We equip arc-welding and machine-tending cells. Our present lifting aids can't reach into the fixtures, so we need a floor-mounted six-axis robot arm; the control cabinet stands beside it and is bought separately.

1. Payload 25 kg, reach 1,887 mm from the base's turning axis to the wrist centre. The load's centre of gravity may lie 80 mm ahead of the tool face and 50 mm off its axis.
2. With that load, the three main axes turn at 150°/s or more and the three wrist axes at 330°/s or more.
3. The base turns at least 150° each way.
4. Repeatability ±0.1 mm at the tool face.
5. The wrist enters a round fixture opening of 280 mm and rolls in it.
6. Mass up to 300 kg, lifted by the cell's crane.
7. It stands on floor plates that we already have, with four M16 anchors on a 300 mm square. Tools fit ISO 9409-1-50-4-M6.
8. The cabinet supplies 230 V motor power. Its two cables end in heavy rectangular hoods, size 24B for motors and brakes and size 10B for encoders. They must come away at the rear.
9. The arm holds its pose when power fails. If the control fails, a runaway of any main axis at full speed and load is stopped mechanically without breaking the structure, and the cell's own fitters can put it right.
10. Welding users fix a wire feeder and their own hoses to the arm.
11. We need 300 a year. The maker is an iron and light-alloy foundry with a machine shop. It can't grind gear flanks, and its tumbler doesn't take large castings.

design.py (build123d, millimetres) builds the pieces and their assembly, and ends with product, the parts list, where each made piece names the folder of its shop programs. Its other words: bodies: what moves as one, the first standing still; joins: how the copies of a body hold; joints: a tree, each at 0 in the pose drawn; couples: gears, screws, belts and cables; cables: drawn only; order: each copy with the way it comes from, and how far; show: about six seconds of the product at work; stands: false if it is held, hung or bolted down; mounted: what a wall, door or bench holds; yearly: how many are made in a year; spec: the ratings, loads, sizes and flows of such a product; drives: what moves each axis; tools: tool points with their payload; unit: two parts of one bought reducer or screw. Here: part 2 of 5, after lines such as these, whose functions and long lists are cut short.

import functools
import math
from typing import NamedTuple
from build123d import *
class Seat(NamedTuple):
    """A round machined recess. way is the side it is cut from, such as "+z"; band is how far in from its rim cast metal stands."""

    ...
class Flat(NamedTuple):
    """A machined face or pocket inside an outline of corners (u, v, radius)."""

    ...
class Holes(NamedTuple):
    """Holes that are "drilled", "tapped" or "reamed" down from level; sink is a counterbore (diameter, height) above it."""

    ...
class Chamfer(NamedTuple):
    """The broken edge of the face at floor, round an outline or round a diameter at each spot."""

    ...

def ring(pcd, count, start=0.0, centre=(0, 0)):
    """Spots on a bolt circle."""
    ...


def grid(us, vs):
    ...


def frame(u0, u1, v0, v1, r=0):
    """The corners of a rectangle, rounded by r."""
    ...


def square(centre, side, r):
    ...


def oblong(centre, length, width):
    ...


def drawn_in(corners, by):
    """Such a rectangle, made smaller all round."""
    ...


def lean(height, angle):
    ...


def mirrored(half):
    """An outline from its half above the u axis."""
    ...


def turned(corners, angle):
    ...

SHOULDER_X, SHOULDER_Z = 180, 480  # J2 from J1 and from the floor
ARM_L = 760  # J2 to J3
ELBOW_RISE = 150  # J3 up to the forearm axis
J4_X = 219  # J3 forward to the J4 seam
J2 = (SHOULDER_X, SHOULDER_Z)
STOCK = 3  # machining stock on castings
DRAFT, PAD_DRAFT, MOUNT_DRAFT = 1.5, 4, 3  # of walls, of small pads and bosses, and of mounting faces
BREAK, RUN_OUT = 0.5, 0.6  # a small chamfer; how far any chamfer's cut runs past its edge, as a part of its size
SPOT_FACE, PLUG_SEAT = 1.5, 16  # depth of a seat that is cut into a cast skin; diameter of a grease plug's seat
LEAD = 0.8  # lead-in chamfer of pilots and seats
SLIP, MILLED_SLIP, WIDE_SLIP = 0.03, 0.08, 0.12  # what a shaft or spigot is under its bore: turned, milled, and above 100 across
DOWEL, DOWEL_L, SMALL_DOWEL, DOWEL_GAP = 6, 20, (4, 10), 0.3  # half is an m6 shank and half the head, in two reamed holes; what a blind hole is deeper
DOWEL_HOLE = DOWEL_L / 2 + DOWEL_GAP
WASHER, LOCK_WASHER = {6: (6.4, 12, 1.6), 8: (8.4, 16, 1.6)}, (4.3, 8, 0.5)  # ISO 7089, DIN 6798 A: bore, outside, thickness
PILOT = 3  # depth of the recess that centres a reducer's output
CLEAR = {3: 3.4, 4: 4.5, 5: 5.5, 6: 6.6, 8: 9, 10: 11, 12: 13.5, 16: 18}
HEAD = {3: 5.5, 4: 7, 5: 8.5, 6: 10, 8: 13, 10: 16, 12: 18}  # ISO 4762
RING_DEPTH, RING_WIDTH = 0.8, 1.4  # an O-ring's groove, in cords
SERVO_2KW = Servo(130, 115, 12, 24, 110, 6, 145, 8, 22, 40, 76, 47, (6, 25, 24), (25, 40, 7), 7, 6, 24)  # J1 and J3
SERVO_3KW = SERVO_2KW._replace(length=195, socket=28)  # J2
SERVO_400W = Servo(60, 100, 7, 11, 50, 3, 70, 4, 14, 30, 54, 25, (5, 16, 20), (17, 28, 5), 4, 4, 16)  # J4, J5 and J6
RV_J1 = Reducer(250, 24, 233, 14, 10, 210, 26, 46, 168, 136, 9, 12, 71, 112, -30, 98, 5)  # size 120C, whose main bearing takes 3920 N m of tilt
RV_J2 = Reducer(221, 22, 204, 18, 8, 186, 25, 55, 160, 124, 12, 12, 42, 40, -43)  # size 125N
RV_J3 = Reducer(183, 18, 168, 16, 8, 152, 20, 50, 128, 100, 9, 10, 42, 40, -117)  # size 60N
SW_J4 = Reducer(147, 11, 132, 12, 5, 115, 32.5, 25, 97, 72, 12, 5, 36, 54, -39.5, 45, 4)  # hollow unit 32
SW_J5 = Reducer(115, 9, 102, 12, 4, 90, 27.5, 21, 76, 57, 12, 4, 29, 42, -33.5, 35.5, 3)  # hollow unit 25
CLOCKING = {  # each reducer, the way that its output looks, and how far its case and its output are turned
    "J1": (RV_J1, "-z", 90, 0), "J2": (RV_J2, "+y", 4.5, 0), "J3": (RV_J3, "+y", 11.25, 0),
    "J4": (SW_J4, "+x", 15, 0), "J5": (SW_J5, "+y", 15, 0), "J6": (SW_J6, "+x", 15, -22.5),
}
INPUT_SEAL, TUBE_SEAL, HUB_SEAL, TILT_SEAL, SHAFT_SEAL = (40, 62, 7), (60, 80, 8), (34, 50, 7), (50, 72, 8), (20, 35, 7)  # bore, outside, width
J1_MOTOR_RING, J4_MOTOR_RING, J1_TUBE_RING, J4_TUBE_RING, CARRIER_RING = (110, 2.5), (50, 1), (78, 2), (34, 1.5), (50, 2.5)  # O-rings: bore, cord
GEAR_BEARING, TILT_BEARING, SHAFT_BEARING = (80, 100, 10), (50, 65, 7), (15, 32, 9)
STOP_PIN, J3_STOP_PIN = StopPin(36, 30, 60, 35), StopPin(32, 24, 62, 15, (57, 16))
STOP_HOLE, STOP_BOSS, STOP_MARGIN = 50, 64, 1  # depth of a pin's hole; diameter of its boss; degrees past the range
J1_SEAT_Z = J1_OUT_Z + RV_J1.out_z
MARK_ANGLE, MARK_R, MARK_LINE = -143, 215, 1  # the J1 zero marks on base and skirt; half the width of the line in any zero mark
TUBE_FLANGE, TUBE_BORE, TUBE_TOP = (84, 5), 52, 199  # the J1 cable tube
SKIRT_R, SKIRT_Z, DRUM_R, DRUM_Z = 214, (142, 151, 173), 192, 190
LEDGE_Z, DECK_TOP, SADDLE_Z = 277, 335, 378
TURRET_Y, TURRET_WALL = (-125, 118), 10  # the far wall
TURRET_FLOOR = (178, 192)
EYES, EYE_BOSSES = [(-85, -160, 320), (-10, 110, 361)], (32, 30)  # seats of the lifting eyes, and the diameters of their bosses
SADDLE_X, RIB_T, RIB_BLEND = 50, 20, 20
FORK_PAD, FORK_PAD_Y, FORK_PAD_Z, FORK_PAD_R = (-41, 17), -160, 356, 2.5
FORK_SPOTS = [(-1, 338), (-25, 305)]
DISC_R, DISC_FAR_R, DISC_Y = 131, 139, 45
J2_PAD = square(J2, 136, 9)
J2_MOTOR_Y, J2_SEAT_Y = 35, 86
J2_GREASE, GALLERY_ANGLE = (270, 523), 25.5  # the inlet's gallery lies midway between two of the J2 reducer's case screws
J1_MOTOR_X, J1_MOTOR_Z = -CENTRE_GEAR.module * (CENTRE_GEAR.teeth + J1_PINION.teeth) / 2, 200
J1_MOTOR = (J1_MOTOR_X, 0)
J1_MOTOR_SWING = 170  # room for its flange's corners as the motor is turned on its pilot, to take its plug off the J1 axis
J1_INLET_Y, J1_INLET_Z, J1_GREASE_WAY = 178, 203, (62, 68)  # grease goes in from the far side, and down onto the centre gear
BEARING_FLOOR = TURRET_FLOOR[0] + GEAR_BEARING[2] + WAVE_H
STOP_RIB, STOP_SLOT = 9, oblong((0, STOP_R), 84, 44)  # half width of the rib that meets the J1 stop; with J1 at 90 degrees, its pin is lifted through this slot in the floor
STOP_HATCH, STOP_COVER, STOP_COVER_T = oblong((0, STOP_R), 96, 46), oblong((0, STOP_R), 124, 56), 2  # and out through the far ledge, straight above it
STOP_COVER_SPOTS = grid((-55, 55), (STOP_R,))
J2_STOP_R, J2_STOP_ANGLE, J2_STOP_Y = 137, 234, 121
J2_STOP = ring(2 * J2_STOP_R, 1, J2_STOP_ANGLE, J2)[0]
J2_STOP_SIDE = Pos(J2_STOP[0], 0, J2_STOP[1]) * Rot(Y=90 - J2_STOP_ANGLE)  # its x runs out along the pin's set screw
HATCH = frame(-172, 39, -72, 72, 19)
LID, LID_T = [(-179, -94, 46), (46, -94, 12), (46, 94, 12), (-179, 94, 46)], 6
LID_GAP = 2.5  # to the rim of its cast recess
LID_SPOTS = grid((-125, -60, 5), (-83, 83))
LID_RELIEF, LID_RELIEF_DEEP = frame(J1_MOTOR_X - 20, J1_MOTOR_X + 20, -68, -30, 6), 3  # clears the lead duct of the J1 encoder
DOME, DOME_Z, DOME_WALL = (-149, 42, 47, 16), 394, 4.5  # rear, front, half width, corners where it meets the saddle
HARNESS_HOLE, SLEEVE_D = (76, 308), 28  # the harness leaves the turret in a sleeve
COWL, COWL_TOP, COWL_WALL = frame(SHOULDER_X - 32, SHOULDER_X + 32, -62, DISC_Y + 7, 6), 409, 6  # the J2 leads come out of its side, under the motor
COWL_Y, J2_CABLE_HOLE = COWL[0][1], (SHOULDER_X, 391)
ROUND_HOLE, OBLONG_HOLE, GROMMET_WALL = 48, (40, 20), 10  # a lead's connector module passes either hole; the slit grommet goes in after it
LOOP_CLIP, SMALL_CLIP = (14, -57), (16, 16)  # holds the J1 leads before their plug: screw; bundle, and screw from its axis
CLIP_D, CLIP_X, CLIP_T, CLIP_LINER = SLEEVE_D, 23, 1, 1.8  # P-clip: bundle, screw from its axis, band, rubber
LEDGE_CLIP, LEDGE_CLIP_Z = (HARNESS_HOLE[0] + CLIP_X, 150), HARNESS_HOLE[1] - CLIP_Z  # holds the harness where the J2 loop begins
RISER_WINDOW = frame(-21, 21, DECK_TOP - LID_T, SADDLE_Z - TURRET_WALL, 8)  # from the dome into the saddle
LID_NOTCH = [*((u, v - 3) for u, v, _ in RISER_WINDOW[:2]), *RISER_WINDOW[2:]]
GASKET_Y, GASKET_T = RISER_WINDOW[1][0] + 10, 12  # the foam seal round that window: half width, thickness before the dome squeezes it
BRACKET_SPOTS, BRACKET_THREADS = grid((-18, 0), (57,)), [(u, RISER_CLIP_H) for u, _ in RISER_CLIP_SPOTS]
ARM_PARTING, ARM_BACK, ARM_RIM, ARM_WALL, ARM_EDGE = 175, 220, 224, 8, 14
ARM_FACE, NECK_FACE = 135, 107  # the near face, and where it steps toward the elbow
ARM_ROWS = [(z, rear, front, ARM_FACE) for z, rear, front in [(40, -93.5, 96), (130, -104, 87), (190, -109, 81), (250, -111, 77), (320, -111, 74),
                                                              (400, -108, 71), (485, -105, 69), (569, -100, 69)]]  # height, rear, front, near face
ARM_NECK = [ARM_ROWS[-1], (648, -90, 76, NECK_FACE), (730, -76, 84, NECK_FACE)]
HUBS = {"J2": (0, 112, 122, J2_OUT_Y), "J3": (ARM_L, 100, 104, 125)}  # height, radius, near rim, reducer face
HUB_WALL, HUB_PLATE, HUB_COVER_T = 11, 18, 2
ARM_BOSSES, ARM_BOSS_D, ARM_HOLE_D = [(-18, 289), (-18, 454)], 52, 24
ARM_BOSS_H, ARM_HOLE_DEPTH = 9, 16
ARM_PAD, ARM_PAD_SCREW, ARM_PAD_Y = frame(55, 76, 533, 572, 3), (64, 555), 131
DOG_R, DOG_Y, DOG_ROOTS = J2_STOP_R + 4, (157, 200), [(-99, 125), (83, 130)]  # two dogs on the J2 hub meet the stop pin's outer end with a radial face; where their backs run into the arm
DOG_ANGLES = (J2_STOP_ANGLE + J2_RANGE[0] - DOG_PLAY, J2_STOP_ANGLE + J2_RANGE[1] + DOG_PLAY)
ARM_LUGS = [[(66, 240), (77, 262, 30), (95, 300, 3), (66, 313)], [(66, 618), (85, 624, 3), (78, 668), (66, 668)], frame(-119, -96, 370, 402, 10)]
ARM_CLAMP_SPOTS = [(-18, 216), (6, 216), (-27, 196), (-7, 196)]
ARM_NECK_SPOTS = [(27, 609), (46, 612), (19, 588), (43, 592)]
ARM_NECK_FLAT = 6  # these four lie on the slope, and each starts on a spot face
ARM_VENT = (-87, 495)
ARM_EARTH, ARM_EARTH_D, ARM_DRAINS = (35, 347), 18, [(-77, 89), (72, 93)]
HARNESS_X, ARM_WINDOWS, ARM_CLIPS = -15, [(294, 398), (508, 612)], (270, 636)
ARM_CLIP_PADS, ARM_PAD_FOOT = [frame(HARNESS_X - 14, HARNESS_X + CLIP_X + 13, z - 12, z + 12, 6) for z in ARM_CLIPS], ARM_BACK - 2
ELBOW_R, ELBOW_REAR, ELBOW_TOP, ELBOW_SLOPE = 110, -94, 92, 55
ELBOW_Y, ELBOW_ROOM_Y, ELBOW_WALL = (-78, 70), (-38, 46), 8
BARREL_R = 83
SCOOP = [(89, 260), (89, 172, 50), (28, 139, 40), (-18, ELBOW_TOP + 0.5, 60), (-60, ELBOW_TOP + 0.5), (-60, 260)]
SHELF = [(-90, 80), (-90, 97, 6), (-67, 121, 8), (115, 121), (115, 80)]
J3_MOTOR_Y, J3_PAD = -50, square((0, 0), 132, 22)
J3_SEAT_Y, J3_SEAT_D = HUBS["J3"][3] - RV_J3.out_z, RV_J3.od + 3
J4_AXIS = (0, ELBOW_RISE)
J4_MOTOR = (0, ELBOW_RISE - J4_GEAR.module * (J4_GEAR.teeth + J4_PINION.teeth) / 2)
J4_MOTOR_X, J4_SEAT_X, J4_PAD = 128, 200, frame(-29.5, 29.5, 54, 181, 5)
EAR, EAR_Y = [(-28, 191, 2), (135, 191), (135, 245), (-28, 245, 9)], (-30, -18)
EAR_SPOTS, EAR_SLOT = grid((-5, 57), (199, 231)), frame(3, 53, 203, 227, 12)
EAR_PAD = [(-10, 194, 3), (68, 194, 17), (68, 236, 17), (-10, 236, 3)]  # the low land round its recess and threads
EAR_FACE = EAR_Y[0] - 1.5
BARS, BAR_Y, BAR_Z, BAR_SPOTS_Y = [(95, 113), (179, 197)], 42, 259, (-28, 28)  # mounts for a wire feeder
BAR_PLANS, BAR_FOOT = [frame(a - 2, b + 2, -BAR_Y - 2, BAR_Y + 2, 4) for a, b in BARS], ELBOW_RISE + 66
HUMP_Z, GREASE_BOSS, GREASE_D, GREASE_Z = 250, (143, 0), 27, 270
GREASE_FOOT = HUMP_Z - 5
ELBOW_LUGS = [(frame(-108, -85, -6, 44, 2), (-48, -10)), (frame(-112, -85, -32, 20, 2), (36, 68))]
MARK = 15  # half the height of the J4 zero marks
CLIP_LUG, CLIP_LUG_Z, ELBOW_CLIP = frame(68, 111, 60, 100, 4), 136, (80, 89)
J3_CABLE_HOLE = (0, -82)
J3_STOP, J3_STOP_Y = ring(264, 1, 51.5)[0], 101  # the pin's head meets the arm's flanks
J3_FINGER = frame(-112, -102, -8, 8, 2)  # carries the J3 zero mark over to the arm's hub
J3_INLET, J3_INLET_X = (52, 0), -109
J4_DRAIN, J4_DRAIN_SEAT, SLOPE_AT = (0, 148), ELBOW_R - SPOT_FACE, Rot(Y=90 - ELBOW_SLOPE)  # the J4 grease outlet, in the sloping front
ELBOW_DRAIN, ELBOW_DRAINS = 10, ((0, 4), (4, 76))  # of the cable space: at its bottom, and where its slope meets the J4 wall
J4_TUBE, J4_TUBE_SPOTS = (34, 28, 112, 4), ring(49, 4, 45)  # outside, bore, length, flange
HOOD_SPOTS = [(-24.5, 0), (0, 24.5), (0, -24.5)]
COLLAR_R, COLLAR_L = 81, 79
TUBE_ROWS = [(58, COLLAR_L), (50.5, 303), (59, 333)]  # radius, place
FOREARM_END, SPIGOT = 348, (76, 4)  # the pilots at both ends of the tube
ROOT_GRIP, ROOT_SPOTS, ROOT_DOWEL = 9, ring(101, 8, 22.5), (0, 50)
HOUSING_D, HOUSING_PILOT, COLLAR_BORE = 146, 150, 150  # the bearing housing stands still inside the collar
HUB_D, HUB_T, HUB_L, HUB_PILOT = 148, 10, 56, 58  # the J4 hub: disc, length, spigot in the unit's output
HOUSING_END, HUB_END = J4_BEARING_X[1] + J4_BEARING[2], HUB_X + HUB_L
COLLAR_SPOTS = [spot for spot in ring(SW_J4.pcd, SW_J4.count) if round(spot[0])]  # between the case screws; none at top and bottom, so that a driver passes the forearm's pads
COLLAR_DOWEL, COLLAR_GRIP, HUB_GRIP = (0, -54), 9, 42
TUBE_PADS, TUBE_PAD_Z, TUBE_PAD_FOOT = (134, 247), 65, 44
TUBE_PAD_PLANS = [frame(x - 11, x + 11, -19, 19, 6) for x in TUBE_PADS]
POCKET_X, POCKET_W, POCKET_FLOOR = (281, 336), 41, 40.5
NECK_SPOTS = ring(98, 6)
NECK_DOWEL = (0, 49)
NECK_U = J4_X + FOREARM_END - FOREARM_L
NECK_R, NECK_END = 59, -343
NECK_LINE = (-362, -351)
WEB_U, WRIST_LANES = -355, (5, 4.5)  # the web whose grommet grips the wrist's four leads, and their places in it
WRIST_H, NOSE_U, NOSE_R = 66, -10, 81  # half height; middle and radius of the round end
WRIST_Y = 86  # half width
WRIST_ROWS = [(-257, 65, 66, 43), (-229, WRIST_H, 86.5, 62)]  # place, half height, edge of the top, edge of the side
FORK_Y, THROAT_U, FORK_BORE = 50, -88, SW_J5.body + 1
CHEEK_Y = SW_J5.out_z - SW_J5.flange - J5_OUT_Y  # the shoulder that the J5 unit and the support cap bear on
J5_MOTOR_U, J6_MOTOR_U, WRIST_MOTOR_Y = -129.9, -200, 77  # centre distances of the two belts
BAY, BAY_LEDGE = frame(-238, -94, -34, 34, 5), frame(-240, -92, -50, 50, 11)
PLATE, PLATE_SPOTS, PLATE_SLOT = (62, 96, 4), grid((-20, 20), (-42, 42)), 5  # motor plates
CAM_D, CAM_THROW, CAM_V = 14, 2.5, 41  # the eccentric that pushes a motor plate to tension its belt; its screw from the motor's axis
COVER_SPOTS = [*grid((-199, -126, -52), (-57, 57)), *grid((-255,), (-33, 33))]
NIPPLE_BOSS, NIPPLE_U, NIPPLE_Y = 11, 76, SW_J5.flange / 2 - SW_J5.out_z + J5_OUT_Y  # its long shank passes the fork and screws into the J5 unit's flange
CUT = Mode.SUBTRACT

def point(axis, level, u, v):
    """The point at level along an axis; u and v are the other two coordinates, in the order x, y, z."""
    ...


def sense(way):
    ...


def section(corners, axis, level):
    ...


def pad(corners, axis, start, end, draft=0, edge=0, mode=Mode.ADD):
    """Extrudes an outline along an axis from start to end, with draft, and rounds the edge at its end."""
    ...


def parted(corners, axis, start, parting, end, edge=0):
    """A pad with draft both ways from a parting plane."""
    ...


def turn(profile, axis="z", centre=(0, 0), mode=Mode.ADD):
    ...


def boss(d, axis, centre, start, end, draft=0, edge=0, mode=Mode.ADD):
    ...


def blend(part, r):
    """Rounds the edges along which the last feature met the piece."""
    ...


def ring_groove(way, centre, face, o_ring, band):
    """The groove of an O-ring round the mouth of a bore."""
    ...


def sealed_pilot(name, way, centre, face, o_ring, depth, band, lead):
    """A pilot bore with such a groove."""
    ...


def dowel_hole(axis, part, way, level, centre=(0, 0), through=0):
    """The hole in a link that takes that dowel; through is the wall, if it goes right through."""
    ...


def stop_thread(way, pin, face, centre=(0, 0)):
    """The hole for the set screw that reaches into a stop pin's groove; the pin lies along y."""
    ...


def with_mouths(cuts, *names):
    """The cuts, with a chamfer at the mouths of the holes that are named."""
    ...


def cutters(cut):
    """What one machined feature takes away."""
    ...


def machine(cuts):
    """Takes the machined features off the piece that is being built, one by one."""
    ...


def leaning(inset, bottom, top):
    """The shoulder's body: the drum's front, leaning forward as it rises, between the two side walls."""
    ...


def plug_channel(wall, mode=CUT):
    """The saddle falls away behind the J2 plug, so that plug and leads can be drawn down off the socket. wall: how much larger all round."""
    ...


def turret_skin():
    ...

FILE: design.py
@functools.cache
def turret_room():
    """The motor bay, the gear chamber and the J2 reducer's well."""
    wall, bore = TURRET_WALL, RV_J2.body / 2 - STOCK
    with BuildPart() as room:
        turn([(0, TURRET_FLOOR[1]), (DRUM_R - wall - 1, TURRET_FLOOR[1], 6), (DRUM_R - wall - 1, DECK_TOP - 16, 6), (0, DECK_TOP - 16)])
        for side in (-220, TURRET_Y[0] + wall), (TURRET_Y[1] - wall, 220):
            pad(frame(side[0], side[1], LEDGE_Z - wall, DECK_TOP + 20, 8), "x", -220, 220, mode=CUT)
        add(leaning(wall, TURRET_FLOOR[1] + 14, SADDLE_Z - wall))
        boss(2 * DISC_R - 2, "y", J2, DISC_Y + 1, TURRET_Y[1], mode=CUT)
        plug_channel(wall)
        boss(J1_MOTOR_SWING, "z", J1_MOTOR, J1_MOTOR_Z - STOCK, J1_MOTOR_Z + SERVO_2KW.flange + 8)
        pad(frame(-163, 30, -63, 63, 13), "z", TURRET_FLOOR[1] - 1, J1_MOTOR_Z + STOCK, mode=CUT)  # motor pad
        boss(GEAR_BEARING[1] + 16, "z", (0, 0), TURRET_FLOOR[1] - 1, J1_MOTOR_Z, mode=CUT)
        pad(frame(J1_GREASE_WAY[0] - 11, J1_GREASE_WAY[0] + 11, J1_GREASE_WAY[1] - 12, DRUM_R, 10), "z", TURRET_FLOOR[1] - 1, J1_INLET_Z + 11, DRAFT, 5, CUT)  # round the grease inlet
        boss(STOP_BOSS - 2, "y", J2_STOP, TURRET_Y[1], J2_STOP_Y - STOP_HOLE - 8, mode=CUT)
        pad(STOP_SLOT, "z", TURRET_FLOOR[0] - 1, TURRET_FLOOR[1] + 8)
        pad(STOP_HATCH, "z", LEDGE_Z - wall - 8, LEDGE_Z + 5)
        pad(HATCH, "z", DECK_TOP - 20, DECK_TOP + 5)
        pad(LID, "z", DECK_TOP - LID_T, DECK_TOP + 5, -DRAFT)  # the cover is bedded in sealant here
        pad(frame(DOME[1], SADDLE_X, -GASKET_Y, GASKET_Y), "z", DECK_TOP - LID_T, DECK_TOP + 5)  # the foam seal stands on the same floor
        pad(RISER_WINDOW, "x", SADDLE_X - 1, SADDLE_X + wall + 1)
        boss(ROUND_HOLE, "y", HARNESS_HOLE, TURRET_Y[1] - wall - 1, TURRET_Y[1] + 5)
        boss(ROUND_HOLE + 6, "y", HARNESS_HOLE, TURRET_Y[1] - 2 * wall, TURRET_Y[1] - wall)  # room for the grommet's inner lip
        pad(frame(SHOULDER_X - 24, SHOULDER_X + 24, COWL_Y + GROMMET_WALL, DISC_Y - 1, 1), "z", SADDLE_Z - 2 * wall, COWL_TOP - COWL_WALL)
        pad(oblong(J2_CABLE_HOLE, *OBLONG_HOLE), "y", COWL_Y - 1, COWL_Y + GROMMET_WALL + 1)
        turn([(0, J1_SEAT_Z - 8), (RV_J1.body / 2 - STOCK, J1_SEAT_Z - 8), (RV_J1.body / 2 - STOCK, TURRET_FLOOR[0], 6),
              (TUBE_SEAL[0] / 2 + 3, TURRET_FLOOR[0]), (TUBE_SEAL[0] / 2 + 3, J1_MOTOR_Z + 8), (0, J1_MOTOR_Z + 8)])
        boss(56, "z", J1_MOTOR, 152, J1_MOTOR_Z + 8)
        turn([(0, J2_MOTOR_Y - 8), (27, J2_MOTOR_Y - 8), (27, 59), (bore, 59, 3), (bore, J2_SEAT_Y + STOCK), (114, J2_SEAT_Y + STOCK), (116, J2_STOP_Y + 8), (0, J2_STOP_Y + 8)], "y", J2)
        pad([(SHOULDER_X + u, SHOULDER_Z + v, r) for u, v, r in turned(frame(72, 108, -7, 7, 6), GALLERY_ANGLE)], "y", 62, 54, 15)  # grease gallery
    return room.part


TURRET_CUTS = with_mouths({
    "J1 case face": Seat("-z", (0, 0), J1_SEAT_Z, 266, STOCK + 1, 32),
    "J1 case pilot": Seat("-z", (0, 0), J1_SEAT_Z + RV_J1.back + 2, RV_J1.body, RV_J1.back + 2, STOCK + 1, LEAD),
    "Gear bearing seat": Seat("-z", (0, 0), BEARING_FLOOR, GEAR_BEARING[1], BEARING_FLOOR - TURRET_FLOOR[0], 18, LEAD),
    "Tube seal seat": Seat("-z", (0, 0), TUBE_TOP - 2, TUBE_SEAL[1], TUBE_TOP - 2 - BEARING_FLOOR, 8, LEAD),
    "J1 case threads": Holes("-z", ring(RV_J1.pcd, RV_J1.count, 90), J1_SEAT_Z, "tapped", RV_J1.screw, 18.5),
    "J1 case dowel": dowel_hole("J1", "case", "-z", J1_SEAT_Z),
    "J1 grease way": Holes("-z", [J1_GREASE_WAY], TURRET_FLOOR[0], "drilled", 8, J1_INLET_Z - TURRET_FLOOR[0] + 1),
    "J1 motor face": Flat("+z", frame(-164, 31, -64, 64, 13), J1_MOTOR_Z, STOCK + 1),
    **sealed_pilot("J1 motor pilot", "+z", J1_MOTOR, J1_MOTOR_Z, J1_MOTOR_RING, 7, 28, 0.5),
    "Cover threads": Holes("+z", LID_SPOTS, DECK_TOP - LID_T, "tapped", 5, 10, True),
    "Near eye seat": Seat("+z", EYES[0][:2], EYES[0][2], 36, STOCK + 1),
    "Far eye seat": Seat("+z", EYES[1][:2], EYES[1][2], 36, STOCK + 1),
    "Near eye seat edge": Chamfer("+z", EYE_BOSSES[0] - 2 * lean(EYES[0][2] - LEDGE_Z + 2, 1), EYES[0][2], [EYES[0][:2]], size=BREAK),
    "Far eye seat edge": Chamfer("+z", EYE_BOSSES[1], EYES[1][2], [EYES[1][:2]], size=BREAK),
    "Near eye thread": Holes("+z", [EYES[0][:2]], EYES[0][2], "tapped", 12, 24),
    "Far eye thread": Holes("+z", [EYES[1][:2]], EYES[1][2], "tapped", 12, 24),
    "J2 motor face": Flat("-y", square(J2, 140, 12), J2_MOTOR_Y, STOCK + 0.5),
    "J2 motor pilot": Seat("-y", J2, J2_MOTOR_Y + 7, SERVO_3KW.pilot, 7, 29, LEAD),
    "J2 seal seat": Seat("-y", J2, J2_MOTOR_Y + 17, INPUT_SEAL[1], 10, 5, LEAD),
    "J2 motor threads": Holes("-y", ring(SERVO_3KW.pcd, 4, 45, J2), J2_MOTOR_Y, "tapped", 8, 15),
    "J2 grease port": Holes("-y", [J2_GREASE], DISC_Y - 6, "tapped", 10, 15, True, (PLUG_SEAT, 4), 1),
    "J2 grease port edge": Chamfer("-y", PLUG_SEAT, DISC_Y - 9, [J2_GREASE], True, size=BREAK),
    "Fork pad": Flat("-y", frame(FORK_PAD[0] - 6, FORK_PAD[1] + 6, LEDGE_Z + 1, FORK_PAD_Z + 6, 11), FORK_PAD_Y, STOCK + 1),
    "Fork pad threads": Holes("-y", FORK_SPOTS, FORK_PAD_Y, "tapped", 8, 16),
    "J2 motor face edge": Chamfer("-y", drawn_in(J2_PAD, lean(DISC_Y + 1 - J2_MOTOR_Y, MOUNT_DRAFT)), J2_MOTOR_Y, short=12),
    "Fork pad edge": Chamfer("-y", frame(*FORK_PAD, LEDGE_Z, FORK_PAD_Z, FORK_PAD_R), FORK_PAD_Y, short=12),
    "J2 case face": Seat("+y", J2, J2_SEAT_Y, 226, STOCK + 1, 24),
    "J2 case pilot": Seat("+y", J2, J2_SEAT_Y - RV_J2.back - 1, RV_J2.body, RV_J2.back + 1, STOCK + 1, LEAD),
    "J2 case threads": Holes("+y", ring(RV_J2.pcd, RV_J2.count, -CLOCKING["J2"][2], J2), J2_SEAT_Y, "tapped", RV_J2.screw, 21),
    "J2 case dowel": dowel_hole("J2", "case", "+y", J2_SEAT_Y, J2),
    "J2 stop boss": Seat("+y", J2_STOP, J2_STOP_Y, STOP_BOSS + 4, STOCK + 1),
    "J2 stop hole": Seat("+y", J2_STOP, J2_STOP_Y - STOP_HOLE, STOP_PIN.shank, STOP_HOLE, 0, LEAD),
    "J2 stop boss edge": Chamfer("+y", STOP_BOSS, J2_STOP_Y, [J2_STOP]),
    "J1 grease inlet": Holes("+y", [(J1_GREASE_WAY[0], J1_INLET_Z)], J1_INLET_Y, "tapped", 10, 11, sink=(PLUG_SEAT, 7), pitch=1, passage=J1_INLET_Y - J1_GREASE_WAY[1] + 4),
}, "Fork pad threads")
TURRET_JIG_CUTS = {  # the first three are blind over the grease
    "J1 motor threads": Holes("+z", ring(SERVO_2KW.pcd, 4, 45, J1_MOTOR), J1_MOTOR_Z, "tapped", 8, 11),
    "Loop clip thread": Holes("+z", [LOOP_CLIP], J1_MOTOR_Z, "tapped", 6, 10),
    "Riser bracket threads": Holes("+z", BRACKET_SPOTS, J1_MOTOR_Z, "tapped", 6, 10),
    "Ledge clip thread": Holes("+z", [LEDGE_CLIP], LEDGE_CLIP_Z, "tapped", 6, 12),
    "Stop cover threads": Holes("+z", STOP_COVER_SPOTS, LEDGE_Z, "tapped", 5, TURRET_WALL, True),
}
J2_STOP_CUTS = {"J2 stop thread": stop_thread("+x", STOP_PIN, J2_STOP_Y)}


def make_turret():
    with BuildPart() as turret:
        add(turret_skin())
        add(turret_room(), mode=CUT)
        machine({**TURRET_CUTS, **TURRET_JIG_CUTS})
        with Locations(J2_STOP_SIDE):
            machine(J2_STOP_CUTS)
    return turret.part


def dome_plan(inset):
    rear, front, half, corner = DOME[0] + inset, *(size - inset for size in DOME[1:])
    return [(rear, -half, half), (front, -half, corner), (front, half, corner), (rear, half, half)]


@functools.cache
def lid_skin():
    with BuildPart() as lid:
        pad([(u - math.copysign(LID_GAP, u), v - math.copysign(LID_GAP, v), r - LID_GAP) for u, v, r in LID], "z", DECK_TOP - LID_T - 2, DECK_TOP, 2)
        pad(dome_plan(0), "z", DECK_TOP - 1, DOME_Z, DRAFT, 7)
        blend(lid, 8)
    return lid.part


def lid_room():
    """Room for the J1 motor's encoder, and for the harness on its way into the saddle."""
    with BuildPart() as room:
        pad(dome_plan(DOME_WALL), "z", DECK_TOP - LID_T - 3, DOME_Z - DOME_WALL, DRAFT, 4)
        pad(LID_NOTCH, "x", DOME[1] - 2 * DOME_WALL, SADDLE_X)
    return room.part


LID_CUTS = {
    "Seat face": Flat("-z", frame(-192, 60, -108, 108, 25), DECK_TOP - LID_T, 3, 72),
    "Duct relief": Flat("-z", LID_RELIEF, DECK_TOP - LID_T + LID_RELIEF_DEEP, LID_RELIEF_DEEP + 3),
    "Screw holes": Holes("+z", LID_SPOTS, DECK_TOP - 2.5, "drilled", CLEAR[5], LID_T - 2.5, True, (10, 4)),
}


def make_turret_cover():
    with BuildPart() as lid:
        add(lid_skin())
        add(lid_room(), mode=CUT)
        machine(LID_CUTS)
    return lid.part


# ---------------------------------------------------------------- lower arm


def beam(rows, inset=0, ruled=False):
    """A length of the arm's box section, with draft both ways from its parting."""
    sections = []
    for z, rear, front, near in rows:
        a, b, r = rear + inset, front - inset, ARM_EDGE - inset
        sections.append(section([(a, ARM_PARTING), (a + 2.5, near + inset, r), (b - 2.5, near + inset, r), (b, ARM_PARTING),
                                 (b - 2, ARM_BACK - inset, r), (a + 2, ARM_BACK - inset, r)], "z", z))
    loft(sections, ruled=ruled)


def hub_spots(name):
    height, r, _, _ = HUBS[name]
    return ring(2 * r - 28, 4, 45, (0, height))

@functools.cache
def arm_skin():
    with BuildPart() as arm:
        beam(ARM_ROWS)
        beam(ARM_NECK, ruled=True)
        for name, (height, r, rim, out) in HUBS.items():
            top, inner, seat = ARM_RIM + STOCK, r - HUB_WALL, (RV_J2 if name == "J2" else RV_J3).out_d / 2 + 8
            turn([(0, rim), (r - 1.8, rim, 3), (r, ARM_PARTING), (r - 1.5, top), (0, top)], "y", (0, height))
            if name == "J3":
                blend(arm, 3)
            turn([(0, rim - 1), (inner - 2, rim - 1), (inner - 3.5, out + PILOT, 5), (seat + 2, out + PILOT, 2), (seat, out - PILOT - STOCK), (0, out - PILOT - STOCK)], "y", (0, height), CUT)
            with BuildPart(mode=Mode.PRIVATE) as well:  # round the carrier screws
                boss(2 * inner, "y", (0, height), top + 1, out + HUB_PLATE + 1, DRAFT, 6)
                for spot in hub_spots(name):
                    boss(26, "y", spot, out, top + 2, 1.2, mode=CUT)
            add(well.part, mode=CUT)
        for angle, root in zip(DOG_ANGLES, DOG_ROOTS):
            inner, outer = (ring(2 * r, 1, angle)[0] for r in (HUBS["J2"][1] - 6, DOG_R))
            parted([inner, (*outer, 2), root], "y", DOG_Y[0], ARM_PARTING, DOG_Y[1])
        r, rim = DISC_FAR_R, HUBS["J2"][2]
        pad(frame(-10, 10, r - 5, r + 5, 2), "y", ARM_FACE + 2, rim, DRAFT)  # J2 zero mark
        pad(frame(-MARK_LINE, MARK_LINE, r + 3, r + 7), "y", rim - 1, ARM_FACE - 2, 1.1, mode=CUT)
        _, r, rim, out = HUBS["J3"]
        pad(frame(-r - 2, 3.5 - r, ARM_L - MARK_LINE, ARM_L + MARK_LINE), "y", rim - 1, out, 1.1, mode=CUT)  # J3 zero mark
        for spot in ARM_BOSSES:
            boss(ARM_BOSS_D, "y", spot, ARM_FACE + 2, ARM_FACE - ARM_BOSS_H, 18, 3)
            blend(arm, 3)
        parted(ARM_PAD, "y", ARM_PARTING + 12, ARM_PARTING, ARM_FACE - 5, 1.5)
        for lug in ARM_LUGS:
            parted(lug, "y", ARM_PARTING + 18, ARM_PARTING, ARM_PARTING - 28, 2)
        for corners in ARM_CLIP_PADS:
            pad(corners, "y", ARM_PAD_FOOT, ARM_RIM + STOCK, PAD_DRAFT)
        boss(ARM_EARTH_D, "y", ARM_EARTH, ARM_PAD_FOOT, ARM_RIM + STOCK, PAD_DRAFT)
    return arm.part


@functools.cache
def arm_room():
    """The box section's hollow, with the harness windows in the far wall."""
    with BuildPart() as room:
        beam(ARM_ROWS, ARM_WALL)
        beam(ARM_NECK, ARM_WALL, True)
        for height, r, rim, _ in HUBS.values():
            boss(2 * r + 1, "y", (0, height), rim - 5, ARM_RIM + 5, mode=CUT)
        for low, high in ARM_WINDOWS:
            pad(frame(HARNESS_X - 24, HARNESS_X + 24, low, high, 20), "y", ARM_BACK - 2 * ARM_WALL, ARM_BACK + 5)
        for spot in ARM_BOSSES:
            boss(ARM_BOSS_D - 6, "y", spot, ARM_FACE, ARM_FACE + 15, 10, 3, CUT)
        pad(frame(-38, 17, 185, 227, 10), "y", ARM_FACE, ARM_FACE + 14, 10, 3, CUT)  # backs the lower clamp threads
    return room.part


def hub_cuts(name, unit):
    height, r, _, out = HUBS[name]
    at, screw, (bore, cord) = (0, height), unit.out_screw, CARRIER_RING
    return {
        f"{name} boss face": Seat("-y", at, out - PILOT, unit.out_d + 22, STOCK + 1),
        f"{name} carrier pilot": Seat("-y", at, out, unit.out_d, PILOT, 0, LEAD),
        f"{name} O-ring recess": Seat("-y", at, out + RING_DEPTH * cord, bore + 2 * cord, RING_DEPTH * cord),
        f"{name} carrier dowel": dowel_hole(name, "output", "-y", out, at),
        f"{name} cover face": Seat("+y", at, ARM_RIM, 2 * r + 10, STOCK + 1, 33),
        f"{name} carrier screw holes": Holes("+y", ring(unit.out_pcd, unit.out_count, 0, at), out + HUB_PLATE, "drilled", CLEAR[screw], HUB_PLATE, True, (HEAD[screw] + 2, 3)),
        f"{name} grease outlet": Holes("+y", [at], out + HUB_PLATE, "tapped", 10, HUB_PLATE, True, (PLUG_SEAT, 3), 1),
        f"{name} cover threads": Holes("+y", hub_spots(name), ARM_RIM, "tapped", 5, 10),
        f"{name} rim edge": Chamfer("+y", 2 * (r - lean(ARM_RIM - ARM_PARTING, DRAFT)), ARM_RIM, [at]),
    }


def neck_thread(spot):
    """A clamp thread in the neck's sloping face. Its spot face cleans up on the low side."""
    (low, *_), (high, *_) = ARM_NECK[:2]
    slope = (ARM_FACE - NECK_FACE) / (high - low)
    floor = round(ARM_FACE - slope * (spot[1] - ARM_NECK_FLAT / 2 - low) + 0.3, 1)
    return Holes("-y", [spot], floor, "tapped", 4, ARM_WALL, True, (ARM_NECK_FLAT, 3))


ARM_PAD_LEAN = lean(ARM_RIM - ARM_PAD_FOOT, PAD_DRAFT)
ARM_CUTS = with_mouths({
    **hub_cuts("J2", RV_J2), **hub_cuts("J3", RV_J3),
    **{f"Clip pad {k + 1}": Flat("+y", frame(HARNESS_X - 22, HARNESS_X + CLIP_X + 21, z - 16, z + 16, 11), ARM_RIM, STOCK + 1) for k, z in enumerate(ARM_CLIPS)},
    "Clip threads": Holes("+y", [(HARNESS_X + CLIP_X, z) for z in ARM_CLIPS], ARM_RIM, "tapped", 6, ARM_RIM - ARM_BACK + ARM_WALL, True),
    **{f"Clip pad {k + 1} edge": Chamfer("+y", drawn_in(corners, ARM_PAD_LEAN), ARM_RIM) for k, corners in enumerate(ARM_CLIP_PADS)},
    "Earth boss": Seat("+y", ARM_EARTH, ARM_RIM, 22, STOCK + 1),
    "Earth boss edge": Chamfer("+y", ARM_EARTH_D - 2 * ARM_PAD_LEAN, ARM_RIM, [ARM_EARTH]),
    "Earth thread": Holes("+y", [ARM_EARTH], ARM_RIM, "tapped", 4, ARM_RIM - ARM_BACK + ARM_WALL, True),
    "Lower clamp threads": Holes("-y", ARM_CLAMP_SPOTS, ARM_FACE, "tapped", 4, 7),
    **{f"Boss bore {k + 1}": Seat("-y", spot, ARM_FACE - ARM_BOSS_H + ARM_HOLE_DEPTH, ARM_HOLE_D, ARM_HOLE_DEPTH + 1) for k, spot in enumerate(ARM_BOSSES)},
    "Boss bore edges": Chamfer("-y", ARM_HOLE_D, ARM_FACE - ARM_BOSS_H, ARM_BOSSES, True),
    **{f"Upper clamp thread {k + 1}": neck_thread(spot) for k, spot in enumerate(ARM_NECK_SPOTS)},
    "Pad thread": Holes("-y", [ARM_PAD_SCREW], ARM_PAD_Y, "tapped", 6, 12, sink=(11, 3)),
    "Drains": Holes("+y", ARM_DRAINS, ARM_BACK, "drilled", 8, ARM_WALL + 2, True),
    "Vent": Holes("-y", [ARM_VENT], ARM_FACE, "drilled", 8, 10, True),
}, "Lower clamp threads", "Drains", "Vent")


def make_lower_arm():
    with BuildPart() as arm:
        add(arm_skin())
        add(arm_room(), mode=CUT)
        machine(ARM_CUTS)
    return arm.part


# ---------------------------------------------------------------- elbow


def elbow_plan(inset, top):
    """The side view of the J3 housing: round below, with a sloping front that runs up to the barrel."""
    r, slope = ELBOW_R - inset, math.radians(ELBOW_SLOPE)
    front = lambda z: (r + z * math.cos(slope)) / math.sin(slope)
    return [(ELBOW_REAR + inset, top), (ELBOW_REAR + inset, -r, 92 - inset), (front(-r), -r, r), (front(top), top)]


@functools.cache
def elbow_skin():
    near, far = ELBOW_Y
    front = J4_X - 1 + STOCK
    with BuildPart() as elbow:
        with BuildPart(mode=Mode.PRIVATE) as body:
            pad(elbow_plan(0, ELBOW_TOP), "y", near, far, edge=4)
            pad([(near - 1, 15), (-52, -ELBOW_R - 1), (near - 1, -ELBOW_R - 1)], "x", -110, 210, mode=CUT)  # the rim sinks toward the bottom
            pad([(140, near - 0.5), (210, -51), (210, near - 0.5)], "z", 0, 100, mode=CUT)
            pad([(140, far + 0.5), (210, 50), (210, far + 0.5)], "z", 0, 100, mode=CUT)
            pocket = [(-120, ELBOW_TOP - 7), (-120, -36), (-85, -36, 10), (-66, -101, 70), (51, -101, 98), (179, ELBOW_TOP - 7, 46)]
            pad(pocket, "y", near - 1, J3_MOTOR_Y + 2, edge=7, mode=CUT)
        add(body.part)
        with BuildPart(mode=Mode.PRIVATE) as barrel:
            boss(2 * BARREL_R, "x", J4_AXIS, -50, front)
            web = [(0, ELBOW_TOP - 2), (73.5, ELBOW_TOP - 2), (73.5, ELBOW_TOP + 0.2), (60, ELBOW_TOP + 0.2, 6), (69, 105), (0, 105)]  # the blend down to the near rim
            pad([(-y, *rest) for y, *rest in web], "x", -50, 148)
            pad(SCOOP, "y", -100, 100, mode=CUT)
            pad(frame(-60, 150, 0, ELBOW_TOP - 4), "y", -100, 100, mode=CUT)
        add(barrel.part)
        pad(SHELF, "y", ELBOW_ROOM_Y[1] - 2, far - 1, edge=3)
        pad(J3_PAD, "y", J3_MOTOR_Y + 3, J3_MOTOR_Y - STOCK)
        boss(J3_SEAT_D, "y", (0, 0), far - 5, J3_SEAT_Y + STOCK)
        for corners, (a, b) in ELBOW_LUGS:
            pad(corners, "y", b, a, edge=1.5)
        pad(frame(BARS[0][1] - 4, BARS[1][0] + 4, -BAR_Y + 14, BAR_Y - 14, 10), "z", ELBOW_RISE + 60, HUMP_Z, 6, 3)
        blend(elbow, 5)
        for corners in BAR_PLANS:
            pad(corners, "z", BAR_FOOT, BAR_Z + STOCK, MOUNT_DRAFT)
            blend(elbow, 2.5)
        boss(GREASE_D, "z", GREASE_BOSS, GREASE_FOOT, GREASE_Z + STOCK, PAD_DRAFT)
        blend(elbow, 3)
        pad([(GREASE_BOSS[0], HUMP_Z - 3), (GREASE_BOSS[0] + 22, HUMP_Z - 3), (GREASE_BOSS[0] + 10, GREASE_Z - 4), (GREASE_BOSS[0], GREASE_Z - 4)], "y", -4, 4)  # gusset
        x = BARS[1][1]
        pad([(x - 2, ELBOW_RISE + BARREL_R - 4), (x + 10, ELBOW_RISE + BARREL_R - 4), (x + 9, HUMP_Z - 4, 4), (x - 2, HUMP_Z + 1)], "y", -10, 10)  # the hump runs out ahead of the front mount
        pad(frame(J4_X - 15, front, ELBOW_RISE - MARK, ELBOW_RISE + MARK, 2), "y", -BARREL_R + 5, -BARREL_R - 4, edge=1.5)  # J4 zero mark
        pad(frame(-BARREL_R - 5, -BARREL_R - 2.5, ELBOW_RISE - MARK_LINE, ELBOW_RISE + MARK_LINE), "x", J4_X - 16, front + 1, mode=CUT)
        pad(CLIP_LUG, "z", CLIP_LUG_Z - 16, CLIP_LUG_Z + STOCK)
        boss(STOP_BOSS, "y", J3_STOP, J3_STOP_Y + STOCK, ELBOW_ROOM_Y[1])
        pad(J3_FINGER, "y", far - 4, HUBS["J3"][2] - 2, DRAFT)
        pad(frame(J3_FINGER[0][0] - 1, J3_FINGER[0][0] + 2, -MARK_LINE, MARK_LINE), "y", HUBS["J3"][2], far + 14, mode=CUT)
    return elbow.part


@functools.cache
def elbow_room():
    """The trough of the J4 motor, the cable space and the two gear chambers."""
    near, far = ELBOW_ROOM_Y
    wall, back = J4_MOTOR_X + STOCK, J4_SEAT_X - SW_J4.back + 8
    with BuildPart() as room:
        pad(elbow_plan(ELBOW_WALL, 125), "y", near, far)
        pad(frame(near, far, 38, 125, 14), "x", ELBOW_REAR - 10, 0)  # the J4 motor slides in from behind
        pad(frame(wall, 260, -50, 260), "y", -60, 60, mode=CUT)
        boss(76, "y", (0, 0), near - 1, far + 1, mode=CUT)  # the tube round the J3 input gear
        with BuildPart(mode=Mode.PRIVATE) as hollow:
            boss(2 * (BARREL_R - ELBOW_WALL), "x", J4_AXIS, -60, wall)
            pad(frame(40, 130, CLIP_LUG_Z - 12, 215, 10), "x", -60, 122)  # the harness comes in from the far side
            pad(frame(far, 110, 0, CLIP_LUG_Z - 11), "x", -70, wall + 1, mode=CUT)
            pad(frame(CLIP_LUG[0][0] - 1, CLIP_LUG[1][0] + 1, CLIP_LUG[0][1] + 8, 135), "z", 0, CLIP_LUG_Z + STOCK, mode=CUT)
            boss(STOP_BOSS, "y", J3_STOP, J3_STOP_Y + STOCK, far, mode=CUT)
        add(hollow.part)
        pad(J4_PAD, "x", wall + 1, J4_MOTOR_X - STOCK, mode=CUT)
        pad(oblong(J3_CABLE_HOLE, *OBLONG_HOLE), "y", J3_MOTOR_Y - 5, near + 5)
        bore = RV_J3.body / 2 - STOCK
        turn([(0, J3_MOTOR_Y - 8), (27, J3_MOTOR_Y - 8), (27, J3_SEAT_Y - 22), (bore, J3_SEAT_Y - 22, 3), (bore, J3_SEAT_Y + 8), (0, J3_SEAT_Y + 8)], "y")
        turn([(0, wall - 9), (15, wall - 9), (15, J4_MOTOR_X + 11), (40, J4_MOTOR_X + 11), (44, J4_MOTOR_X + 15), (69, J4_MOTOR_X + 15, 5), (69, back, 5), (SW_J4.body / 2 - STOCK, back),
              (SW_J4.body / 2 - STOCK, J4_SEAT_X + STOCK), (72, J4_SEAT_X + STOCK), (72, J4_X + 8), (0, J4_X + 8)], "x", J4_AXIS)
        boss(SERVO_400W.pilot - 6, "x", J4_MOTOR, wall - 9, J4_MOTOR_X + 34)
    return room.part


@functools.cache
def elbow_casting():
    with BuildPart() as elbow:
        add(elbow_skin())
        add(elbow_room(), mode=CUT)
        pad(EAR, "y", EAR_Y[1], EAR_Y[0], edge=1.5)  # carries the user's connector plate
        pad(EAR_PAD, "y", EAR_Y[0] + 1, EAR_FACE, 15)
        pad(EAR_SLOT, "y", EAR_FACE - 1, EAR_Y[0] + 7, 6, 3, CUT)
    return elbow.part


ELBOW_CUTS = with_mouths({
    "J3 case face": Seat("+y", (0, 0), J3_SEAT_Y, RV_J3.od + 9, STOCK + 1, 24),
    "J3 case pilot": Seat("+y", (0, 0), J3_SEAT_Y - RV_J3.back - 1, RV_J3.body, RV_J3.back + 1, STOCK + 1, LEAD),
    "J3 case threads": Holes("+y", ring(RV_J3.pcd, RV_J3.count, 11.25), J3_SEAT_Y, "tapped", RV_J3.screw, 20),
    "J3 case dowel": dowel_hole("J3", "case", "+y", J3_SEAT_Y),
    "J3 stop boss": Seat("+y", J3_STOP, J3_STOP_Y, STOP_BOSS + 4, STOCK + 1),
    "J3 stop hole": Seat("+y", J3_STOP, J3_STOP_Y - STOP_HOLE, J3_STOP_PIN.shank, STOP_HOLE, 0, LEAD),
    "J3 case face edge": Chamfer("+y", J3_SEAT_D, J3_SEAT_Y, [(0, 0)]),
    "J3 stop boss edge": Chamfer("+y", STOP_BOSS, J3_STOP_Y, [J3_STOP], size=BREAK),
    "J3 motor face": Flat("-y", square((0, 0), 136, 22), J3_MOTOR_Y, STOCK + 0.5),
    "J3 motor face edge": Chamfer("-y", J3_PAD, J3_MOTOR_Y, size=BREAK),
    "J3 motor pilot": Seat("-y", (0, 0), J3_MOTOR_Y + 7, SERVO_2KW.pilot, 7, 29, LEAD),
    "J3 seal seat": Seat("-y", (0, 0), J3_MOTOR_Y + 17, INPUT_SEAL[1], 10, 5, LEAD),
    "J3 motor threads": Holes("-y", ring(SERVO_2KW.pcd, 4, 45), J3_MOTOR_Y, "tapped", 8, ELBOW_ROOM_Y[0] - J3_MOTOR_Y, True),
    "Ear threads": Holes("-y", EAR_SPOTS, EAR_FACE, "tapped", 4, EAR_Y[1] - EAR_FACE, True),
    "Barrel mouth": Seat("+x", J4_AXIS, J4_X - 1, 2 * BARREL_R + 16, STOCK + 1, 20),
    "J4 housing pilot": Seat("+x", J4_AXIS, J4_SEAT_X, HOUSING_PILOT, J4_X - 1 - J4_SEAT_X, 21, LEAD),
    "J4 unit pilot": Seat("+x", J4_AXIS, J4_SEAT_X - SW_J4.back + 7, SW_J4.body, SW_J4.back - 7, STOCK + 1, LEAD),
    "J4 unit threads": Holes("+x", ring(SW_J4.pcd, SW_J4.count, 15, J4_AXIS), J4_SEAT_X, "tapped", SW_J4.screw, 16),
    "J4 unit dowel": dowel_hole("J4", "case", "+x", J4_SEAT_X, J4_AXIS),
    "J4 motor face": Flat("-x", frame(-30.5, 30.5, 53, 182, 5), J4_MOTOR_X, STOCK + 1),
    **sealed_pilot("J4 motor pilot", "-x", J4_MOTOR, J4_MOTOR_X, J4_MOTOR_RING, 34, STOCK + 1, 0.3),
    "Cable tube seat": Seat("+x", J4_AXIS, J4_MOTOR_X - 1, J4_TUBE[0], 13, STOCK),  # in line with the unit's pilot
    "Cable tube groove": ring_groove("-x", J4_AXIS, J4_MOTOR_X, J4_TUBE_RING, STOCK),
    "J4 motor threads": Holes("-x", ring(SERVO_400W.pcd, 4, 45, J4_MOTOR), J4_MOTOR_X, "tapped", 4, 8.5),
    "Tube and hood threads": Holes("-x", [(u, v + ELBOW_RISE) for u, v in J4_TUBE_SPOTS + HOOD_SPOTS], J4_MOTOR_X, "tapped", 3, 7),
    "J3 grease inlet": Holes("-x", [J3_INLET], J3_INLET_X, "tapped", 10, 11, sink=(PLUG_SEAT, 4), pitch=1),
    "J3 grease inlet edge": Chamfer("-x", PLUG_SEAT, ELBOW_LUGS[1][0][0][0], [J3_INLET], True, size=BREAK),
    "J3 grease way": Holes("-x", [J3_INLET], J3_INLET_X, "drilled", 6, 50),
    **{f"Feeder mount {k + 1}": Flat("+z", frame(a - 6, b + 6, -BAR_Y - 10, BAR_Y + 10, 11), BAR_Z, STOCK + 1) for k, (a, b) in enumerate(BARS)},
    "Grease boss": Seat("+z", GREASE_BOSS, GREASE_Z, 30, STOCK + 1),
    **{f"Feeder mount {k + 1} edge": Chamfer("+z", drawn_in(corners, lean(BAR_Z - BAR_FOOT, MOUNT_DRAFT)), BAR_Z) for k, corners in enumerate(BAR_PLANS)},
    "Grease boss edge": Chamfer("+z", GREASE_D - 2 * lean(GREASE_Z - GREASE_FOOT, PAD_DRAFT), GREASE_Z, [GREASE_BOSS]),
    "Clip lug": Flat("+z", frame(63, 114, 63, 104, 5), CLIP_LUG_Z, STOCK + 1),
    "Clip lug edge": Chamfer("+z", CLIP_LUG, CLIP_LUG_Z, short=26, size=BREAK),
    "Feeder threads": Holes("+z", grid([sum(bar) / 2 for bar in BARS], BAR_SPOTS_Y), BAR_Z, "tapped", 8, 16),
    "J4 grease way": Holes("+z", [GREASE_BOSS], GREASE_Z, "drilled", 6, GREASE_Z - ELBOW_RISE - 60),
    "J4 grease port": Holes("+z", [GREASE_BOSS], GREASE_Z, "tapped", 10, 11, pitch=1),
    "Clip thread": Holes("+z", [(ELBOW_CLIP[0] + CLIP_X, ELBOW_CLIP[1])], CLIP_LUG_Z, "tapped", 6, 10),
}, "Ear threads", "Feeder threads")
ELBOW_JIG_CUTS = {
    "Bottom drain": Holes("-z", ELBOW_DRAINS[:1], -ELBOW_R, "drilled", ELBOW_DRAIN, ELBOW_WALL, True),
    "J3 stop thread": stop_thread("-x", J3_STOP_PIN, J3_STOP_Y, J3_STOP),
}
SLOPE_CUTS = with_mouths({
    "J4 grease outlet": Holes("+x", [J4_DRAIN], J4_DRAIN_SEAT, "tapped", 10, 11, sink=(PLUG_SEAT, SPOT_FACE + 1), pitch=1, passage=24 - SPOT_FACE),
    "Front drain": Holes("+x", ELBOW_DRAINS[1:], ELBOW_R, "drilled", ELBOW_DRAIN, ELBOW_WALL, True),
    "J4 grease outlet edge": Chamfer("+x", PLUG_SEAT, ELBOW_R, [J4_DRAIN], True, size=BREAK),
}, "Front drain")


def make_elbow_housing():
    with BuildPart() as elbow:
        add(elbow_casting())
        machine({**ELBOW_CUTS, **ELBOW_JIG_CUTS})
        with Locations(SLOPE_AT):
            machine(SLOPE_CUTS)
    return elbow.part


# ---------------------------------------------------------------- forearm


@functools.cache
def collar_skin():
    top = COLLAR_L + SPIGOT[1] + 2
    with BuildPart() as collar:
        turn([(0, -STOCK), (BARREL_R + 0.4, -STOCK), (BARREL_R, 10, 3), (COLLAR_R + 0.5, 14, 3), (COLLAR_R - 0.8, COLLAR_L + 0.5, 14), (42, COLLAR_L + 2), (41, top), (0, top)], "x")
        pad(frame(-BARREL_R - 4.5, -BARREL_R + 5, -MARK, MARK, 2), "x", -STOCK, 15, DRAFT, 1.5)  # J4 zero mark
        pad(frame(-BARREL_R - 7, -BARREL_R - 2.5, -MARK_LINE - 0.2, MARK_LINE + 0.2), "x", 16, -STOCK - 1, 1, mode=CUT)
    return collar.part


def collar_room():
    seat, top = HUB_END - STOCK, COLLAR_L + SPIGOT[1] + 6
    with BuildPart() as room:
        turn([(0, -STOCK - 4), (COLLAR_BORE / 2 - 2, -STOCK - 4), (HUB_D / 2 - 2.5, seat, 2), (31, seat, 2), (30, top), (0, top)], "x")
    return room.part


COLLAR_CUTS = {
    "Mouth": Seat("-x", (0, 0), 0, 2 * BARREL_R + 16, STOCK + 1, 20),
    "Bore": Seat("-x", (0, 0), HUB_END - HUB_T, COLLAR_BORE, HUB_END - HUB_T, 4),
    "Hub seat": Seat("-x", (0, 0), HUB_END, HUB_D, HUB_T, 46),
    "Hub dowel": Holes("-x", [COLLAR_DOWEL], HUB_END, "reamed", DOWEL, DOWEL_L / 2),
    "Tube screw holes": Holes("-x", ROOT_SPOTS, COLLAR_L - ROOT_GRIP, "drilled", CLEAR[6], ROOT_GRIP + STOCK, True, (WASHER[6][1] + 1, COLLAR_L - ROOT_GRIP - HUB_END + 1)),
    "Tube face": Seat("+x", (0, 0), COLLAR_L, 2 * COLLAR_R, SPIGOT[1] + 3, 53, spigot=(SPIGOT[0] - MILLED_SLIP, SPIGOT[1])),
    "Hub screw holes": Holes("+x", COLLAR_SPOTS, HUB_END + COLLAR_GRIP, "drilled", CLEAR[6], COLLAR_GRIP, True, (WASHER[6][1] + 1, COLLAR_L - HUB_END - COLLAR_GRIP + 1)),
    "Tube dowel": Holes("+x", [ROOT_DOWEL], COLLAR_L, "reamed", DOWEL, DOWEL_HOLE),
}


def make_j4_collar():
    with BuildPart() as collar:
        add(collar_skin())
        add(collar_room(), mode=CUT)
        machine(COLLAR_CUTS)
    return collar.part


@functools.cache
def forearm_skin():
    (root, start), (waist, middle), (neck, flare) = TUBE_ROWS
    end = FOREARM_END + SPIGOT[1] + 2
    with BuildPart() as forearm:
        turn([(0, start - STOCK), (root, start - STOCK), (waist, middle, 70), (neck, flare, 12), (neck, FOREARM_END + STOCK), (42, FOREARM_END + STOCK), (41, end), (0, end)], "x")
        for corners in TUBE_PAD_PLANS:
            pad(corners, "z", TUBE_PAD_FOOT, TUBE_PAD_Z + 2, PAD_DRAFT)
            blend(forearm, 3)
    return forearm.part


@functools.cache
def forearm_room():
    with BuildPart() as room:
        turn([(0, COLLAR_L - 8), (35, COLLAR_L - 8), (35, COLLAR_L + 14, 8), (50.5, COLLAR_L + 36, 15), (45.5, 252, 30), (32, 279, 20), (32, FOREARM_END + 12), (0, FOREARM_END + 12)], "x")
    return room.part


POCKET = [(POCKET_X[0], -POCKET_W / 2, 19), (POCKET_X[1], -POCKET_W / 2, 5.5), (POCKET_X[1], POCKET_W / 2, 5.5), (POCKET_X[0], POCKET_W / 2, 19)]
POCKET_CUTS = {f"Screw pocket {way}": Flat(way, POCKET, sense(way) * POCKET_FLOOR, 20) for way in ("+y", "-y")}
POCKET_TURNS = (0, 60, 120)
FOREARM_ENDS = {
    "Root face": Seat("-x", (0, 0), COLLAR_L, 128, STOCK + 1, 30),
    "Root pilot": Seat("-x", (0, 0), COLLAR_L + SPIGOT[1] + 1, SPIGOT[0], SPIGOT[1] + 1, STOCK + 1, LEAD),
    "Neck face": Seat("+x", (0, 0), FOREARM_END, 128, SPIGOT[1] + 3, 33, spigot=(SPIGOT[0] - SLIP, SPIGOT[1])),
}
FOREARM_HOLES = {
    "Root threads": Holes("-x", ROOT_SPOTS, COLLAR_L, "tapped", 6, 16.5),
    "Root dowel": Holes("-x", [ROOT_DOWEL], COLLAR_L, "reamed", DOWEL, DOWEL_HOLE),
    "Neck screw holes": Holes("+x", NECK_SPOTS, FOREARM_END, "drilled", CLEAR[8], FOREARM_END - POCKET_X[1], True),
    "Neck dowel": Holes("+x", [NECK_DOWEL], FOREARM_END, "reamed", DOWEL, DOWEL_HOLE),
}
PAD_CUTS = {
    **{f"Pad {k + 1}": Flat("+z", frame(x - 16, x + 16, -26, 26, 11), TUBE_PAD_Z, 3) for k, x in enumerate(TUBE_PADS)},
    **{f"Pad {k + 1} edge": Chamfer("+z", drawn_in(corners, lean(TUBE_PAD_Z - TUBE_PAD_FOOT, PAD_DRAFT)), TUBE_PAD_Z) for k, corners in enumerate(TUBE_PAD_PLANS)},
    "Pad threads": Holes("+z", grid(TUBE_PADS, (-9, 9)), TUBE_PAD_Z, "tapped", 6, 9),
}


def make_forearm():
    with BuildPart() as forearm:
        add(forearm_skin())
        add(forearm_room(), mode=CUT)
        with Locations(*[Rot(X=-angle) for angle in POCKET_TURNS]):
            add([solid for cut in POCKET_CUTS.values() for solid in cutters(cut)], mode=CUT)
        chamfer(forearm.edges(Select.NEW), BREAK)  # the pockets' rims
        machine({**FOREARM_ENDS, **FOREARM_HOLES, **PAD_CUTS})
    return forearm.part


# ---------------------------------------------------------------- wrist fork and its covers


def wrist_section(height, top, side):
    """Ten corners: flat sides, bevels, and a top and bottom that fall away from the parting."""
    edge, wide = height - top * math.tan(math.radians(1.2)), WRIST_Y + STOCK  # draft on top and bottom
    return mirrored([(wide, side), (top, edge), (0, height), (-top, edge), (-wide, side)])

@functools.cache
def wrist_skin():
    corners = [wrist_section(*row[1:]) for row in WRIST_ROWS]
    angles = [23, 58, 90, 122, 157, 203, 238, 270, 302, 337, 383]
    on_neck = lambda a: point("x", NECK_END, *turned([(NECK_R, 0)], a)[0])
    neck = Face(Wire([Edge.make_three_point_arc(on_neck(a), on_neck((a + b) / 2), on_neck(b)) for a, b in zip(angles, angles[1:])]))
    with BuildPart() as wrist:
        loft([neck, *[section(c, "x", row[0]) for c, row in zip(corners, WRIST_ROWS)]], ruled=True)
        extrude(neck, NECK_END - NECK_U + STOCK, dir=(-1, 0, 0))
        pad(corners[-1], "x", WRIST_ROWS[-1][0], NOSE_U + NOSE_R + 1)
        with BuildPart(mode=Mode.PRIVATE) as beyond_nose:
            wide = WRIST_Y + STOCK + 1
            pad(frame(NOSE_U, 2 * NOSE_R, -NOSE_R, NOSE_R), "y", -wide, wide)
            turn([(0, -wide), (NOSE_R - 4, -wide), (NOSE_R - 1, 4 - wide), (NOSE_R + 0.6, 0), (NOSE_R - 1, wide - 4), (NOSE_R - 4, wide), (0, wide)], "y", (NOSE_U, 0), CUT)
        add(beyond_nose.part, mode=CUT)
        boss(NIPPLE_BOSS, "x", (NIPPLE_Y, 0), NOSE_U + NOSE_R - 4, NIPPLE_U + 2)
        pad(frame(*NECK_LINE, -0.7, 0.7), "y", -NECK_R - 1, 1 - NECK_R, 10, mode=CUT)
        pad(frame(-MARK_LINE, MARK_LINE, WRIST_H - 2.3, WRIST_H + 1), "y", WRIST_Y + STOCK + 1, FORK_Y - 1, 1.1, mode=CUT)  # J5 zero mark
    return wrist.part


@functools.cache
def wrist_room():
    """The fork's gap, the motor bay and the cable way."""
    wide = WRIST_Y + STOCK + 5
    with BuildPart() as room:
        loft([section(square((0, 0), 66, 30), "x", NECK_END - 2), section(frame(-66, 66, -53, 53, 22), "x", -262), section(frame(-68, 68, -57, 57, 8), "x", -226)], ruled=True)
        pad(frame(-68, 68, -57, 57, 8), "x", -226, THROAT_U - 6)
        boss(64, "x", (0, 0), NECK_U - STOCK - 5, NECK_END + 2)
        turn([(ROUND_HOLE / 2, WEB_U), (NECK_R, WEB_U), (NECK_R, WEB_U + GROMMET_WALL), (ROUND_HOLE / 2, WEB_U + GROMMET_WALL)], "x", mode=CUT)
        pad(BAY, "y", -wide, wide)
        pad(frame(THROAT_U, 100, -FORK_Y, FORK_Y, 12), "z", -WRIST_H - 5, WRIST_H + 5)
        for s in (-1, 1):
            turn([(0, 0), (SW_J5.body / 2 - 2, 0), (SW_J5.body / 2 - 2, s * (CHEEK_Y + STOCK)), (SW_J5.od / 2 - STOCK, s * (CHEEK_Y + STOCK)), (SW_J5.od / 2 - STOCK, s * wide), (0, s * wide)], "y")
            pad(frame(THROAT_U + 2, -64, -44, 44, 8), "y", s * wide, s * (FORK_Y + 9), edge=4)
    return room.part


def cheek_cuts(side, way, motor_u, recess, screws):
    s = sense(way)
    return {
        f"{side} cover face": Flat(way, frame(-284, NOSE_U + NOSE_R + 12, -WRIST_H - 12, WRIST_H + 12, 25), s * WRIST_Y, STOCK + 1),
        f"{side} plate ledge": Flat(way, BAY_LEDGE, s * WRIST_MOTOR_Y, WRIST_Y - WRIST_MOTOR_Y, 18),
        f"{side} recess": Seat(way, (0, 0), s * CHEEK_Y, recess, WRIST_Y - CHEEK_Y, 15, LEAD),
        f"{side} bore": Seat(way, (0, 0), s * (FORK_Y - 1), FORK_BORE, CHEEK_Y - FORK_Y + 1, STOCK, LEAD / 2),
        f"{side} flange threads": Holes(way, screws, s * CHEEK_Y, "tapped", 4, CHEEK_Y - FORK_Y, True),
        f"{side} plate threads": Holes(way, [(motor_u + u, v) for u, v in PLATE_SPOTS], s * WRIST_MOTOR_Y, "tapped", 5, 9, True),
        f"{side} cam thread": Holes(way, [(motor_u, -s * CAM_V)], s * WRIST_MOTOR_Y, "tapped", 4, 9, True),
        f"{side} cover threads": Holes(way, COVER_SPOTS, s * WRIST_Y, "tapped", 4, 10),
    }


WRIST_CUTS = {
    **cheek_cuts("Near", "-y", J5_MOTOR_U, SW_J5.od, ring(SW_J5.pcd, SW_J5.count, CLOCKING["J5"][2])),  # the recess centres the J5 unit
    **cheek_cuts("Far", "+y", J6_MOTOR_U, SW_J5.od + 1, ring(SW_J5.pcd, 6)),  # the bore, cut in line with that recess, centres the support cap
    "J5 unit dowel": dowel_hole("J5", "case", "-y", -CHEEK_Y, through=CHEEK_Y - FORK_Y),
    "Neck face": Seat("-x", (0, 0), NECK_U, 2 * NECK_R + 10, STOCK + 1, 33),
    "Neck edge": Chamfer("-x", 2 * NECK_R, NECK_U, [(0, 0)], size=BREAK),
    "Neck pilot": Seat("-x", (0, 0), NECK_U + SPIGOT[1] + 1, SPIGOT[0], SPIGOT[1] + 1, 9, LEAD),
    "Neck threads": Holes("-x", NECK_SPOTS, NECK_U, "tapped", 8, 19),
    "Neck dowel": Holes("-x", [NECK_DOWEL], NECK_U, "reamed", DOWEL, DOWEL_HOLE),
    "Nipple hole": Holes("+x", [(NIPPLE_Y, 0)], NIPPLE_U - 0.5, "drilled", CLEAR[6], NIPPLE_U - SW_J5.od / 2, True, (12, 3.5)),
    "Nipple boss edge": Chamfer("+x", NIPPLE_BOSS, NIPPLE_U - 0.5, [(NIPPLE_Y, 0)], size=BREAK),
}
